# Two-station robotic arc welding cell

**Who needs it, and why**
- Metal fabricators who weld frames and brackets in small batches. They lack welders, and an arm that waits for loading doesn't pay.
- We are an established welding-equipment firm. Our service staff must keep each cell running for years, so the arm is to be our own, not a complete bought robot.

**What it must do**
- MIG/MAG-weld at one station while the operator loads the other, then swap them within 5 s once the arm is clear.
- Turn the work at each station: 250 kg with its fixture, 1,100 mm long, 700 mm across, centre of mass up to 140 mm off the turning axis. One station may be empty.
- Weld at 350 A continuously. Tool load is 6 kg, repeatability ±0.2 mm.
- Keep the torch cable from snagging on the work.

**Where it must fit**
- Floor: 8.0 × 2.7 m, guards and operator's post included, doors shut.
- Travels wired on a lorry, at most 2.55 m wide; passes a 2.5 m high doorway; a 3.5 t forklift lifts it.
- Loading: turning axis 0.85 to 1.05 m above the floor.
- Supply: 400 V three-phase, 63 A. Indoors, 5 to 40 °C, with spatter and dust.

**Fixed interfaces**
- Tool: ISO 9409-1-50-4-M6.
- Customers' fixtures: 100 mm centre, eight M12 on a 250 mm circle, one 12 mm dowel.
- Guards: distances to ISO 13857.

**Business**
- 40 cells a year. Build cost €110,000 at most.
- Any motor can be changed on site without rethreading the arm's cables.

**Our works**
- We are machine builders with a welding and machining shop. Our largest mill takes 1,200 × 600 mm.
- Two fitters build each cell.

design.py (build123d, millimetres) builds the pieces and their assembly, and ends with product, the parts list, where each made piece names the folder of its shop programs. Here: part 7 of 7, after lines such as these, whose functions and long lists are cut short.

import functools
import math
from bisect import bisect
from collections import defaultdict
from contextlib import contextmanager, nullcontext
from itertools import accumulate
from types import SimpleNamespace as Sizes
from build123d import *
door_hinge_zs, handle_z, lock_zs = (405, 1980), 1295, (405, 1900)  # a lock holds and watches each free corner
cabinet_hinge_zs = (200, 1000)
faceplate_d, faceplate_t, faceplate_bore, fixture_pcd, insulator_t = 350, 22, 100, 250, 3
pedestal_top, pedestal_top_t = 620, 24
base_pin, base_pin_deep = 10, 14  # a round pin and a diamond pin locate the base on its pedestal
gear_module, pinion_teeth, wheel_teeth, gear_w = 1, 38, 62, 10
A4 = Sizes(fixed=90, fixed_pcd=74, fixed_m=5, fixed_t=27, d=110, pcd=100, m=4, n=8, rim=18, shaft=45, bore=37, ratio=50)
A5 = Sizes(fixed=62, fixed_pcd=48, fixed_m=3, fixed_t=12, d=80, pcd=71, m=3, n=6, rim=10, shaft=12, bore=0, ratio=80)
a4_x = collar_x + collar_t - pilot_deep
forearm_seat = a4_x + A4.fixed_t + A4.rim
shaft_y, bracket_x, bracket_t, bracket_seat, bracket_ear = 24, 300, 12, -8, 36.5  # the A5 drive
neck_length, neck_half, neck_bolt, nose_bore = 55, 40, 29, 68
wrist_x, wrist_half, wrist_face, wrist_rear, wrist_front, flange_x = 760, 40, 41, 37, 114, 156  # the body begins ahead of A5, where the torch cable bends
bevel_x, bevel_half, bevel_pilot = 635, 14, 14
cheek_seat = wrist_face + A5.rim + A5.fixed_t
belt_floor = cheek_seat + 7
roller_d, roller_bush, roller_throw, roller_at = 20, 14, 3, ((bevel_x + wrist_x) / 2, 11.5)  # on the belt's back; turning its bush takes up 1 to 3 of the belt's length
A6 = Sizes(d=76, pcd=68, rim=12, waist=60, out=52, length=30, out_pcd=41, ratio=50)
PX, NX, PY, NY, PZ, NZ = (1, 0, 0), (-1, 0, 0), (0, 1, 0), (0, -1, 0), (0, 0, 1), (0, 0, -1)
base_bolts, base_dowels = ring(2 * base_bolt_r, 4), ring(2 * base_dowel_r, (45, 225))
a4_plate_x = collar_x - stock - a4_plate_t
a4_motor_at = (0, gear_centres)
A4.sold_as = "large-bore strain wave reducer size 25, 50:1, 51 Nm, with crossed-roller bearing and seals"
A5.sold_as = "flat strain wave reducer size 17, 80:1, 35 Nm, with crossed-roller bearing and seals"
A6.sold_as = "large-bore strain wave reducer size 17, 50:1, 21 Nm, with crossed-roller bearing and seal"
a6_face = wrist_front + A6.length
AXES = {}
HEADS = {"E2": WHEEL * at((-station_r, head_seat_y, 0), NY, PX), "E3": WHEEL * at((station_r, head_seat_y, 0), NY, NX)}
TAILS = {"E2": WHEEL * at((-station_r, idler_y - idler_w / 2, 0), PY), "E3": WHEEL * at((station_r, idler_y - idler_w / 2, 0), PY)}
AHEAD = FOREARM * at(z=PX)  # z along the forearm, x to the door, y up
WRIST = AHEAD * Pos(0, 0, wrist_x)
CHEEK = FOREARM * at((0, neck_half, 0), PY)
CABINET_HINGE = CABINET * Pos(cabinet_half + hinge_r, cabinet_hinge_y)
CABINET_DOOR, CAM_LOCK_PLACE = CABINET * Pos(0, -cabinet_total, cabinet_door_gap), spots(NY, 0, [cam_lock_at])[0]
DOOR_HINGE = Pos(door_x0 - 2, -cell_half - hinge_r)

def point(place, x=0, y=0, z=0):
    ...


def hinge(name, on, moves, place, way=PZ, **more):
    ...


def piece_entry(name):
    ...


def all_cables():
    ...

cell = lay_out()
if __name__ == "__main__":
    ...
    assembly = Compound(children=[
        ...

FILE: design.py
        *cell.copies("Exchange reducer case"),  # Exchange reducer case
        *cell.copies("Exchange reducer output"),  # Exchange reducer output
        *cell.copies("Exchange reducer pinion"),  # Exchange reducer pinion
        *cell.copies("Grease plug"),  # Grease plug
        *cell.copies("Cap screw M12x80"),  # Cap screw M12x80
        *cell.copies("Headstock housing"),  # Headstock housing
        *cell.copies("Headstock plate"),  # Headstock plate
        *cell.copies("Cap screw M10x30"),  # Cap screw M10x30
        *cell.copies("Station motor flange"),  # Station motor flange
        *cell.copies("O-ring 32"),  # O-ring 32
        *cell.copies("Motor 90"),  # Motor 90
        *cell.copies("Motor 90 shaft"),  # Motor 90 shaft
        *cell.copies("Cap screw M6x20"),  # Cap screw M6x20
        *cell.copies("Station reducer case"),  # Station reducer case
        *cell.copies("Station reducer output"),  # Station reducer output
        *cell.copies("Station reducer pinion"),  # Station reducer pinion
        *cell.copies("Cap screw M8x65"),  # Cap screw M8x65
        *cell.copies("Port cap"),  # Port cap
        *cell.copies("Brush holder"),  # Brush holder
        *cell.copies("Brush spring"),  # Brush spring
        *cell.copies("Brush"),  # Brush
        *cell.copies("Spatter shield"),  # Spatter shield
        *cell.copies("Button screw M4x10"),  # Button screw M4x10
        *cell.copies("Drive pin"),  # Drive pin
        *cell.copies("Faceplate insulator"),  # Faceplate insulator
        *cell.copies("Faceplate"),  # Faceplate
        *cell.copies("Slip ring"),  # Slip ring
        *cell.copies("Countersunk screw M4x10"),  # Countersunk screw M4x10
        *cell.copies("Insulating sleeve"),  # Insulating sleeve
        *cell.copies("Washer M10"),  # Washer M10
        *cell.copies("Cap screw M10x35"),  # Cap screw M10x35
        *cell.copies("Headstock lid"),  # Headstock lid
        *cell.copies("Headstock shim"),  # Headstock shim
        *cell.copies("Tail housing"),  # Tail housing
        *cell.copies("Heavy washer M8"),  # Heavy washer M8
        *cell.copies("Cap screw M8x25"),  # Cap screw M8x25
        *cell.copies("Bearing C2205 outer"),  # Bearing C2205 outer
        *cell.copies("Bearing C2205 inner"),  # Bearing C2205 inner
        *cell.copies("Lip seal 32"),  # Lip seal 32
        *cell.copies("Tail bush"),  # Tail bush
        *cell.copies("Tail shaft"),  # Tail shaft
        *cell.copies("Tail hub"),  # Tail hub
        *cell.copies("End washer"),  # End washer
        *cell.copies("Cap screw M10x16"),  # Cap screw M10x16
        *cell.copies("Tail spacer"),  # Tail spacer
        *cell.copies("Keeper"),  # Keeper
        *cell.copies("Tail cap"),  # Tail cap
        *cell.copies("Access cover"),  # Access cover
        *cell.copies("Button screw M5x8"),  # Button screw M5x8
        *cell.copies("Junction cover"),  # Junction cover
        *cell.copies("Junction"),  # Junction
        *cell.copies("Button screw M5x12"),  # Button screw M5x12
        *cell.copies("Board cover"),  # Board cover
        *cell.copies("Standoff"),  # Standoff
        *cell.copies("Brake board"),  # Brake board
        *cell.copies("Button screw M3x8"),  # Button screw M3x8
        *cell.copies("Beam cover"),  # Beam cover
        *cell.copies("Screen foot rail"),  # Screen foot rail
        *cell.copies("Screen stile"),  # Screen stile
        *cell.copies("Screen notch stile"),  # Screen notch stile
        *cell.copies("Screen notch rail"),  # Screen notch rail
        *cell.copies("Screen drive stile"),  # Screen drive stile
        *cell.copies("Screen top rail"),  # Screen top rail
        *cell.copies("Rivet nut M5"),  # Rivet nut M5
        *cell.copies("Cap screw M8x40"),  # Cap screw M8x40
        *cell.copies("Screen pane"),  # Screen pane
        *cell.copies("Pane pad"),  # Pane pad
        *cell.copies("Pane spacer"),  # Pane spacer
        *cell.copies("Button screw M5x16"),  # Button screw M5x16
        *cell.copies("Support foot"),  # Support foot
        *cell.copies("Support rib"),  # Support rib
        *cell.copies("Drive support"),  # Drive support
        *cell.copies("Stop post"),  # Stop post
        *cell.copies("Buffer"),  # Buffer
        *cell.copies("Cable bush 70"),  # Cable bush 70
        *cell.copies("Position switch"),  # Position switch
        *cell.copies("Idle support"),  # Idle support
        *cell.copies("Idle bearing housing"),  # Idle bearing housing
        *cell.copies("Idle bearing ring"),  # Idle bearing ring
        *cell.copies("Set screw M8x8"),  # Set screw M8x8
        *cell.copies("Cap screw M12x35"),  # Cap screw M12x35
        *cell.copies("Duct cover"),  # Duct cover
        *cell.copies("Button screw M5x10"),  # Button screw M5x10
        *cell.copies("Drive guard"),  # Drive guard
        *cell.copies("Drive guard end"),  # Drive guard end
        *cell.copies("Pedestal foot"),  # Pedestal foot
        *cell.copies("Pedestal rib"),  # Pedestal rib
        *cell.copies("Pedestal wall"),  # Pedestal wall
        *cell.copies("Pedestal top"),  # Pedestal top
        *cell.copies("Hex bolt M16x40"),  # Hex bolt M16x40
        *cell.copies("Dowel 10x28"),  # Dowel 10x28
        *cell.copies("Diamond pin 10x28"),  # Diamond pin 10x28
        *cell.copies("Turret"),  # Turret
        *cell.copies("A1 motor flange"),  # A1 motor flange
        *cell.copies("O-ring 35"),  # O-ring 35
        *cell.copies("Motor 100"),  # Motor 100
        *cell.copies("Motor 100 shaft"),  # Motor 100 shaft
        *cell.copies("A1 reducer case"),  # A1 reducer case
        *cell.copies("A1 reducer output"),  # A1 reducer output
        *cell.copies("A1 reducer pinion"),  # A1 reducer pinion
        *cell.copies("Cap screw M10x70"),  # Cap screw M10x70
        *cell.copies("Base"),  # Base
        *cell.copies("Diamond pin 8x20"),  # Diamond pin 8x20
        *cell.copies("Stop pin"),  # Stop pin
        *cell.copies("Motor plug M17"),  # Motor plug M17
        *cell.copies("Base motor cover"),  # Base motor cover
        *cell.copies("Button screw M4x20"),  # Button screw M4x20
        *cell.copies("A2 motor flange"),  # A2 motor flange
        *cell.copies("O-ring 56"),  # O-ring 56
        *cell.copies("Hollow motor 100"),  # Hollow motor 100
        *cell.copies("Hollow motor 100 shaft"),  # Hollow motor 100 shaft
        *cell.copies("A2 reducer case"),  # A2 reducer case
        *cell.copies("A2 reducer output"),  # A2 reducer output
        *cell.copies("A2 reducer pinion"),  # A2 reducer pinion
        *cell.copies("Lip seal 30"),  # Lip seal 30
        *cell.copies("A2 sleeve"),  # A2 sleeve
        *cell.copies("Cap screw M8x70"),  # Cap screw M8x70
        *cell.copies("Shoulder motor cover"),  # Shoulder motor cover
        *cell.copies("Lower arm"),  # Lower arm
        *cell.copies("Washer M12"),  # Washer M12
        *cell.copies("Elbow"),  # Elbow
        *cell.copies("A3 motor flange"),  # A3 motor flange
        *cell.copies("Hollow motor 80"),  # Hollow motor 80
        *cell.copies("Hollow motor 80 shaft"),  # Hollow motor 80 shaft
        *cell.copies("Cap screw M5x20"),  # Cap screw M5x20
        *cell.copies("A3 reducer case"),  # A3 reducer case
        *cell.copies("A3 reducer output"),  # A3 reducer output
        *cell.copies("A3 reducer pinion"),  # A3 reducer pinion
        *cell.copies("A3 sleeve"),  # A3 sleeve
        *cell.copies("Cap screw M6x60"),  # Cap screw M6x60
        *cell.copies("Motor plug M12"),  # Motor plug M12
        *cell.copies("Elbow motor cover"),  # Elbow motor cover
        *cell.copies("Shoulder cap"),  # Shoulder cap
        *cell.copies("Lead coupler"),  # Lead coupler
        *cell.copies("Elbow cap"),  # Elbow cap
        *cell.copies("Hose bracket"),  # Hose bracket
        *cell.copies("Button screw M6x20"),  # Button screw M6x20
        *cell.copies("Hose guide"),  # Hose guide
        *cell.copies("Forearm"),  # Forearm
        *cell.copies("A4 reducer case"),  # A4 reducer case
        *cell.copies("A4 reducer output"),  # A4 reducer output
        *cell.copies("A4 wave generator"),  # A4 wave generator
        *cell.copies("Sleeve seal"),  # Sleeve seal
        *cell.copies("Cap screw M4x25"),  # Cap screw M4x25
        *cell.copies("Gear case"),  # Gear case
        *cell.copies("Cap screw M5x22"),  # Cap screw M5x22
        *cell.copies("A4 wheel"),  # A4 wheel
        *cell.copies("Dowel 4x12"),  # Dowel 4x12
        *cell.copies("Gear gasket"),  # Gear gasket
        *cell.copies("A4 motor plate"),  # A4 motor plate
        *cell.copies("A4 sleeve"),  # A4 sleeve
        *cell.copies("A4 motor"),  # A4 motor
        *cell.copies("A4 motor shaft"),  # A4 motor shaft
        *cell.copies("Cap screw M4x16"),  # Cap screw M4x16
        *cell.copies("A4 pinion"),  # A4 pinion
        *cell.copies("Cap screw M5x16"),  # Cap screw M5x16
        *cell.copies("Cap screw M6x30"),  # Cap screw M6x30
        *cell.copies("A5 motor bracket"),  # A5 motor bracket
        *cell.copies("Motor 60"),  # Motor 60
        *cell.copies("Motor 60 shaft"),  # Motor 60 shaft
        *cell.copies("Cap screw M4x20"),  # Cap screw M4x20
        *cell.copies("Motor coupling"),  # Motor coupling
        *cell.copies("Cap screw M4x40"),  # Cap screw M4x40
        *cell.copies("Wrist cheek"),  # Wrist cheek
        *cell.copies("Bevel box"),  # Bevel box
        *cell.copies("Bevel input"),  # Bevel input
        *cell.copies("Bevel output"),  # Bevel output
        *cell.copies("Cap screw M3x35"),  # Cap screw M3x35
        *cell.copies("Bearing 698 outer"),  # Bearing 698 outer
        *cell.copies("Bearing 698 inner"),  # Bearing 698 inner
        *cell.copies("Wrist drive shaft"),  # Wrist drive shaft
        *cell.copies("Cross pin"),  # Cross pin
        *cell.copies("Shaft guard"),  # Shaft guard
        *cell.copies("Bearing 688 outer"),  # Bearing 688 outer
        *cell.copies("Bearing 688 inner"),  # Bearing 688 inner
        *cell.copies("Button screw M3x5"),  # Button screw M3x5
        *cell.copies("Diamond pin 4x12"),  # Diamond pin 4x12
        *cell.copies("Wrist neck"),  # Wrist neck
        *cell.copies("Cap screw M5x30"),  # Cap screw M5x30
        *cell.copies("Cap screw M5x60"),  # Cap screw M5x60
        *cell.copies("Wrist body"),  # Wrist body
        *cell.copies("Bearing 6806 outer"),  # Bearing 6806 outer
        *cell.copies("Bearing 6806 inner"),  # Bearing 6806 inner
        *cell.copies("A6 rotor shaft"),  # A6 rotor shaft
        *cell.copies("A6 stator"),  # A6 stator
        *cell.copies("A6 rotor"),  # A6 rotor
        *cell.copies("A6 brake"),  # A6 brake
        *cell.copies("A6 brake disc"),  # A6 brake disc
        *cell.copies("A6 encoder"),  # A6 encoder
        *cell.copies("A6 encoder ring"),  # A6 encoder ring
        *cell.copies("A6 reducer case"),  # A6 reducer case
        *cell.copies("A6 reducer output"),  # A6 reducer output
        *cell.copies("A6 wave generator"),  # A6 wave generator
        *cell.copies("Cap screw M3x20"),  # Cap screw M3x20
        *cell.copies("Cap screw M3x25"),  # Cap screw M3x25
        *cell.copies("Lead box"),  # Lead box
        *cell.copies("Button screw M3x22"),  # Button screw M3x22
        *cell.copies("Bell mouth"),  # Bell mouth
        *cell.copies("Wrist cap"),  # Wrist cap
        *cell.copies("Button screw M3x10"),  # Button screw M3x10
        *cell.copies("Tool flange"),  # Tool flange
        *cell.copies("Cap screw M4x14"),  # Cap screw M4x14
        *cell.copies("Guide tube"),  # Guide tube
        *cell.copies("Wrist arm"),  # Wrist arm
        *cell.copies("Button screw M5x20"),  # Button screw M5x20
        *cell.copies("A5 reducer case"),  # A5 reducer case
        *cell.copies("A5 reducer output"),  # A5 reducer output
        *cell.copies("A5 wave generator"),  # A5 wave generator
        *cell.copies("Cap screw M3x16"),  # Cap screw M3x16
        *cell.copies("Cap screw M3x10"),  # Cap screw M3x10
        *cell.copies("Pulley key"),  # Pulley key

        *cell.copies("Wrist pulley"),  # Wrist pulley
        *cell.copies("Pulley washer"),  # Pulley washer
        *cell.copies("Wrist belt"),  # Wrist belt
        *cell.copies("Tensioner bush"),  # Tensioner bush
        *cell.copies("Tensioner roller"),  # Tensioner roller
        *cell.copies("Cheek cover"),  # Cheek cover
        *cell.copies("Forearm cover"),  # Forearm cover
        *cell.copies("Button screw M4x8"),  # Button screw M4x8
        *cell.copies("Dowel 6x14"),  # Dowel 6x14
        *cell.copies("Torch insulator"),  # Torch insulator
        *cell.copies("Threaded insert"),  # Threaded insert
        *cell.copies("Washer M6"),  # Washer M6
        *cell.copies("Torch mount"),  # Torch mount
        *cell.copies("Torch neck"),  # Torch neck
        *cell.copies("Feeder bracket"),  # Feeder bracket
        *cell.copies("Wire feeder"),  # Wire feeder
        *cell.copies("Torch connector"),  # Torch connector
        *cell.copies("Hose rod"),  # Hose rod
        *cell.copies("Gas coupling"),  # Gas coupling
        *cell.copies("Reel foot"),  # Reel foot
        *cell.copies("Reel arm"),  # Reel arm
        *cell.copies("Reel plate"),  # Reel plate
        *cell.copies("Wire reel"),  # Wire reel
        *cell.copies("Hex bolt M16x45"),  # Hex bolt M16x45
        *cell.copies("Welding source"),  # Welding source
        *cell.copies("Hex bolt M10x16"),  # Hex bolt M10x16
        *cell.copies("Post foot"),  # Post foot
        *cell.copies("Cleaner post"),  # Cleaner post
        *cell.copies("Hex bolt M10x20"),  # Hex bolt M10x20
        *cell.copies("Torch cleaner"),  # Torch cleaner
        *cell.copies("Hex bolt M10x25"),  # Hex bolt M10x25
        *cell.copies("Plinth side"),  # Plinth side
        *cell.copies("Plinth end"),  # Plinth end
        *cell.copies("Rivet nut M8"),  # Rivet nut M8
        *cell.copies("Hex bolt M8x16"),  # Hex bolt M8x16
        *cell.copies("Cabinet shell"),  # Cabinet shell
        *cell.copies("Cabinet floor"),  # Cabinet floor
        *cell.copies("Cabinet roof"),  # Cabinet roof
        *cell.copies("Cabinet rail"),  # Cabinet rail
        *cell.copies("Entry plate"),  # Entry plate
        *cell.copies("Pendant holder"),  # Pendant holder
        *cell.copies("Teach pendant"),  # Teach pendant
        *cell.copies("Plate spacer"),  # Plate spacer
        *cell.copies("Back plate"),  # Back plate
        *cell.copies("Button screw M5x35"),  # Button screw M5x35
        *cell.copies("Servo drive"),  # Servo drive
        *cell.copies("Rectifier"),  # Rectifier
        *cell.copies("Motion controller"),  # Motion controller
        *cell.copies("Safety controller"),  # Safety controller
        *cell.copies("Power supply"),  # Power supply
        *cell.copies("Terminal block"),  # Terminal block
        *cell.copies("Mains filter"),  # Mains filter
        *cell.copies("Contactor"),  # Contactor
        *cell.copies("Circuit breaker"),  # Circuit breaker
        *cell.copies("Weld contactor"),  # Weld contactor
        *cell.copies("Braking resistor"),  # Braking resistor
        *cell.copies("Filter fan"),  # Filter fan
        *cell.copies("Outlet filter"),  # Outlet filter
        *cell.copies("Isolator"),  # Isolator
        *cell.copies("Mains inlet"),  # Mains inlet
        *cell.copies("Mode switch"),  # Mode switch
        *cell.copies("Back nut"),  # Back nut
        *cell.copies("Stop button"),  # Stop button
        *cell.copies("Pendant socket"),  # Pendant socket
        *cell.copies("Door catch"),  # Door catch
        *cell.copies("Cabinet door"),  # Cabinet door
        *cell.copies("Door seal"),  # Door seal
        *cell.copies("Cam lock case"),  # Cam lock case
        *cell.copies("Cam lock spindle"),  # Cam lock spindle
        *cell.copies("Lock cam"),  # Lock cam
        *cell.copies("Display"),  # Display
        *cell.copies("Display screen"),  # Display screen
        *cell.copies("Display holder"),  # Display holder
        *cell.copies("Hinge fixed leaf"),  # Hinge fixed leaf
        *cell.copies("Hinge moving leaf"),  # Hinge moving leaf
        *cell.copies("Nut M5"),  # Nut M5
        *cell.copies("Far sill"),  # Far sill
        *cell.copies("Front upright"),  # Front upright
        *cell.copies("Upright"),  # Upright
        *cell.copies("Button screw M8x50"),  # Button screw M8x50
        *cell.copies("Far pane"),  # Far pane
        *cell.copies("Far rail"),  # Far rail
        *cell.copies("Pane clip"),  # Pane clip
        *cell.copies("Button screw M5x14"),  # Button screw M5x14
        *cell.copies("Near sill"),  # Near sill
        *cell.copies("Short sill"),  # Short sill
        *cell.copies("Hinge upright"),  # Hinge upright
        *cell.copies("Lock upright"),  # Lock upright
        *cell.copies("Near pane"),  # Near pane
        *cell.copies("Narrow pane"),  # Narrow pane
        *cell.copies("Near rail"),  # Near rail
        *cell.copies("Rear sill"),  # Rear sill
        *cell.copies("Rear pane"),  # Rear pane
        *cell.copies("Rear rail"),  # Rear rail
        *cell.copies("Button screw M8x12"),  # Button screw M8x12
        *cell.copies("Front rail"),  # Front rail
        *cell.copies("Corner link"),  # Corner link
        *cell.copies("Button screw M8x30"),  # Button screw M8x30
        *cell.copies("Lamp"),  # Lamp
        *cell.copies("Guard lock"),  # Guard lock
        *cell.copies("Stop box"),  # Stop box
        *cell.copies("Door rail"),  # Door rail
        *cell.copies("Hinge stile"),  # Hinge stile
        *cell.copies("Lock stile"),  # Lock stile
        *cell.copies("Door pane"),  # Door pane
        *cell.copies("Door handle"),  # Door handle
        *cell.copies("Lock armature"),  # Lock armature
        *cell.copies("Portal header"),  # Portal header
        *cell.copies("Portal side"),  # Portal side
        *cell.copies("Portal jamb"),  # Portal jamb
        *cell.copies("Far filler"),  # Far filler
        *cell.copies("Wing rail"),  # Wing rail
        *cell.copies("Wing stile"),  # Wing stile
        *cell.copies("Wing mesh"),  # Wing mesh
        *cell.copies("Wing strip"),  # Wing strip
        *cell.copies("Rivet nut M6"),  # Rivet nut M6
        *cell.copies("Rail plug"),  # Rail plug
        *cell.copies("Button screw M6x16"),  # Button screw M6x16
        *cell.copies("Far post"),  # Far post
        *cell.copies("Post cap"),  # Post cap
        *cell.copies("Cable bush 12"),  # Cable bush 12
        *cell.copies("Post sleeve"),  # Post sleeve
        *cell.copies("Cap screw M6x75"),  # Cap screw M6x75
        *cell.copies("Light curtain"),  # Light curtain
        *cell.copies("Near filler"),  # Near filler
        *cell.copies("Near post"),  # Near post
        *cell.copies("Start foot"),  # Start foot
        *cell.copies("Start post"),  # Start post
        *cell.copies("Start head"),  # Start head
        *cell.copies("Button box"),  # Button box
        *cell.copies("Start button"),  # Start button
        *cell.copies("Reset button"),  # Reset button
    ])
    a5_axis, bevel_axis = CHEEK * Pos(wrist_x, 0), CHEEK * Pos(bevel_x, 0)
    # Each axis: range from the pose as drawn, rated and peak torque in N m, degrees a second
    # The ranges are each axis's own. A1 has a hard stop, and the safety controller's zone keeps the arm off the guards
    # With the welding gear fitted the drives' safe position stops A3 at -75, and A5 at 115 each way, where the torch cable is bent to three diameters
    ratings = {"A1": ([-170, 170], 600, 1500, 180), "A2": ([-75, 140], 780, 1900, 180), "A3": ([-195, 75], 350, 900, 180), "A4": ([-180, 180], 40, 100, 400), "A5": ([-135, 135], 35, 56, 400), "A6": ([-300, 300], 15, 44, 550),
               "E1": ([0, 180], 1900, 4900, 60), "E2": ([-360, 360], 393, 1000, 135), "E3": ([-360, 360], 393, 1000, 135)}
    arm_pose = lambda *angles: {f"A{k}": angle for k, angle in enumerate(angles, 1)}
    parked = arm_pose(0, -30, 70, 0, 50, 0)  # clear of the wheel
    seam = [arm_pose(-8, -13, 28, -46, 19, 31), arm_pose(9, -14, 26, 0, 20, 0), arm_pose(26, -2, 19, 50, 11, -41)]  # along the work, from the headstock to the tailstock
    limits = lambda axis: {"range": ratings[axis][0]}
    cycloidal = ("A1", "A2", "A3", "E1", "E2", "E3")
    pin_seats = lambda z: {"features": [{"at": [round(x, 2), round(y, 2), z], "d": base_pin, "size": "H7", "position": 0.04} for x, y in base_dowels]}
    product = {
        "name": "Compact two-station robotic welding cell",
        "yearly": 40,
        "pieces": {name: piece_entry(name) for name in cell.places},
        "bodies": dict(cell.bodies),
        "joins": cell.joins,
        "joints": [
            hinge("E1", "cell", "wheel", AXES["E1"].place, NZ, **limits("E1"), after=parked),
            *[hinge(e, "wheel", f"{e} station", AXES[e].place, **limits(e)) for e in HEADS],
            *[hinge(f"{e} tail", "wheel", f"{e} tail", TAILS[e]) for e in TAILS],
            hinge("A1", "cell", "turret", AXES["A1"].place, NZ, **limits("A1")),
            hinge("A2", "turret", "lower arm", AXES["A2"].place, **limits("A2")),
            hinge("A3", "lower arm", "elbow", AXES["A3"].place, **limits("A3")),
            hinge("A4", "elbow", "forearm", AHEAD * Pos(0, 0, forearm_seat), **limits("A4")),
            hinge("A5", "forearm", "wrist", a5_axis, **limits("A5")),
            hinge("A6", "wrist", "flange", WRIST * Pos(0, 0, a6_face), **limits("A6")),
            *[hinge(f"{a} rotor", AXES[a].on, f"{a} rotor", AXES[a].rotor) for a in cycloidal],
            hinge("A4 input", "elbow", "A4 input", AHEAD * Pos(0, 0, a4_x)),
            hinge("A4 rotor", "elbow", "A4 rotor", AHEAD * Pos(*a4_motor_at, a4_plate_x)),
            hinge("A5 input", "forearm", "A5 input", a5_axis * Pos(0, 0, cheek_seat - neck_half)),
            hinge("A5 pulley", "forearm", "A5 pulley", bevel_axis),
            hinge("A5 roller", "forearm", "A5 roller", CHEEK * Pos(*roller_at, belt_floor - neck_half + 6)),
            hinge("A5 rotor", "forearm", "A5 rotor", AHEAD * Pos(shaft_y, 0, bracket_x)),
            hinge("A6 rotor", "wrist", "A6 rotor", WRIST),
            hinge("door", "cell", "door", DOOR_HINGE * Pos(0, 0, door_hinge_zs[0]), NZ, range=[0, 173], holds_by="hand"),  # held shut by its magnetic locks
            hinge("cabinet door", "cell", "cabinet door", CABINET_HINGE * Pos(0, 0, cabinet_hinge_zs[0]), range=[0, 173], holds_by="hand", after={"cabinet lock": 90}),
            hinge("cabinet lock", "cabinet door", "cabinet lock", CABINET_DOOR * CAM_LOCK_PLACE, range=[0, 90], holds_by=["Cam lock spindle-1", "Cam lock case-1"]),
        ],
        "stops": [
            *[{"joint": "door", "at": 0, "between": [f"Lock armature-{k}", f"Guard lock-{k}"]} for k in (1, 2)],
            {"joint": "cabinet door", "at": 0, "between": ["Cabinet door-1", "Door catch-1"]},
            *[{"joint": "cabinet lock", "at": end, "between": ["Cam lock spindle-1", "Cam lock case-1"]} for end in (0, 90)],
        ],
        "couples": [
            *[{"follows": f"{a} rotor", "drive": a, "ratio": AXES[a].ratio, "between": AXES[a].gears, "unit": True} for a in cycloidal],
            {"follows": "A4 input", "drive": "A4", "ratio": -A4.ratio, "between": AXES["A4"].gears, "unit": True},
            {"follows": "A4 rotor", "drive": "A4 input", "ratio": -wheel_teeth / pinion_teeth, "between": AXES["A4"].spur},
            {"follows": "A5 input", "drive": "A5", "ratio": -A5.ratio, "between": AXES["A5"].gears, "unit": True},
            {"follows": "A5 pulley", "drive": "A5 input", "between": ["Wrist pulley-1", "Wrist pulley-2"], "belt": "Wrist belt-1"},
            {"follows": "A5 rotor", "drive": "A5 pulley", "ratio": 1, "between": AXES["A5"].bevels[1:], "unit": True},
            {"follows": "A6 rotor", "drive": "A6", "ratio": -A6.ratio, "between": AXES["A6"].gears, "unit": True},
        ],
        "drives": [{"joint": axis, "by": AXES[axis].drive, "rated": rated, "peak": peak, "speed": speed, "brake": True} for axis, (_, rated, peak, speed) in ratings.items()],
        "tools": [{"on": "Tool flange-1", "at": point(WRIST, z=flange_x), "payload_kg": 6}],
        # Supply. 400 V 3-phase, 63 A: inlet, isolator, filter with its 25 A breaker, two contactors in series, rectifier. The welding source takes 25 A from the isolator through the 32 A breaker and two weld contactors in series, and feeds the wire feeder and the gas valve.
        # Earth: inlet, earth bar, and a stud of its own on the cabinet's floor, its door and the skid. Hub, pedestal and their junctions' covers have their studs on their harness's earth core, and each motor and the wrist body are on their lead's. The lower arm and its caps are on the leads' earth cores by a toothed tag under a screw of each coupler.
        # 560 V DC link, 18 A: rectifier to the nine servo drives in a chain, and to the braking resistor.
        # 24 V, 20 A: power supply to both controllers, the drives' logic in a chain, fan, operator panel, pendant, lamp, curtains, guard locks and brake boards, and through the fourth pole of both weld contactors to the torch cleaner (5 A). The field bus runs from the motion controller through all nine drives to the safety controller.
        # Drives 1 to 6 (A1 to A6; 7.4, 7.4, 3.5, 1.5, 1.5 and 1.2 A, peak 3 times that): power terminals, arm harness, pedestal junction, one lead each with power, brake and encoder, which ends in a plug. Those of A3 to A6 part at a coupler under each cap of the lower arm. A6's ends in the wrist's lead box.
        # Drives 7 to 9 (E1, E2, E3; 8, 3.5 and 3.5 A): power terminals, wheel harness through the hollow exchange reducer, hub junction, one lead each.
        # Brakes, 0.4 A each, have a channel each on the board beside their junction. One opens only while the safety controller feeds that channel and its own drive switches it; a 33 V clamp lets it close in about 30 ms.
        # Safety inputs, two channels each: stop buttons on start post, cabinet and pendant and inside the door, enabling switch, mode switch, light curtains, both guard locks, the wheel's two position switches, and the nine safe positions.
        # The reset button and the four contactors' mirror contacts are monitored inputs of the safety controller too; the start button goes to the motion controller.
        # Safety outputs: a lead to each drive, to each brake and to each of the four contactors' coils. Every stop first ramps the axis down (safe stop 1), then closes its brake, then takes its torque off.
        # The light curtain stops E1 and the station in the loading bay, and this stop is latched: clear beams don't lift it, only the reset button, on its release, with the beams clear. The start button then starts the cycle.
        # Meanwhile E1's brake holds 3000 N m, against 1090 from one loaded station. The arm, the arc and the inner station go on only while a position switch sees the wheel at its end, where the screen shuts the portal.
        # Over the last 15 degrees of either swing the safety controller stops E1 if it runs above a speed limit that falls to 10 degrees a second at the buffer.
        # Zone: the safety controller works out where torch, wrist, elbow, feeder and hose rod are, and stops the arm and the arc if one comes within 120 of a pane or of the screen, or into the wheel's sweep while E1 is free.
        # Within 300 of that limit it allows 250 mm/s toward it, from which the arm stops in 75; elsewhere 1.5 m/s, from which it stops in 270.
        # It also limits A2 and A3 together: their sum stays above -50, so that feeder, bracket and hose rod can't come down on the wire reel or the turret.
        # The door, the zone, teach mode and every stop button drop both weld contactors, which leaves source, feeder and torch cleaner dead. A stop button also drops the drives' contactors, after the ramp.
        # The door stops all nine axes, until it is shut and reset; in teach mode the enabling switch lets them move at a safe 250 mm/s. Either escape release, and the stop button inside, frees both locks.
        # Welding circuit, 350 A: source, hose package, feeder, torch cable, torch; work, faceplate, slip ring, two brushes, return lead, source. While the weld contactors are closed, the motion controller starts the source and the torch cleaner through the signal terminals.
        "cables": all_cables(),
        "order": cell.order,
        "show": [
            {"move": seam[0], "seconds": 0.7},
            {"move": {**seam[1], "E3": 90}, "seconds": 0.8, "steady": True},
            {"move": {**seam[2], "E3": 180}, "seconds": 0.8, "steady": True},
            {"move": parked, "seconds": 0.7},
            {"move": {"E1": 180, "E2": 180, "E3": 0}, "seconds": 3.5},
            {"move": seam[0], "seconds": 0.7},
            {"move": {**seam[1], "E2": 270}, "seconds": 0.8, "steady": True},
        ],
        "carries": [{"on": [f"Faceplate-{n}", f"Faceplate-{n + 1}"], "newtons": 2450} for n in (1, 3)],  # 250 kg on each station
        "tolerances": {"Pedestal top": pin_seats(pedestal_top_t - base_pin_deep / 2), "Base": pin_seats(base_pin_deep / 2), "together": [["Hub inner plate", "Beam flange"], ["Beam end", "Idler flange"]]},
        "stands": False,
        "mounted": ["Skid side foot-1", "Skid side foot-2", "Post foot-3", "Post foot-4", "Start foot-1"],
        "spec": {"grams": 2800000, "volts": 400, "mates": [["Tool flange-1", "PCD 50"], ["Faceplate-1", f"PCD {fixture_pcd}"]]},
    }
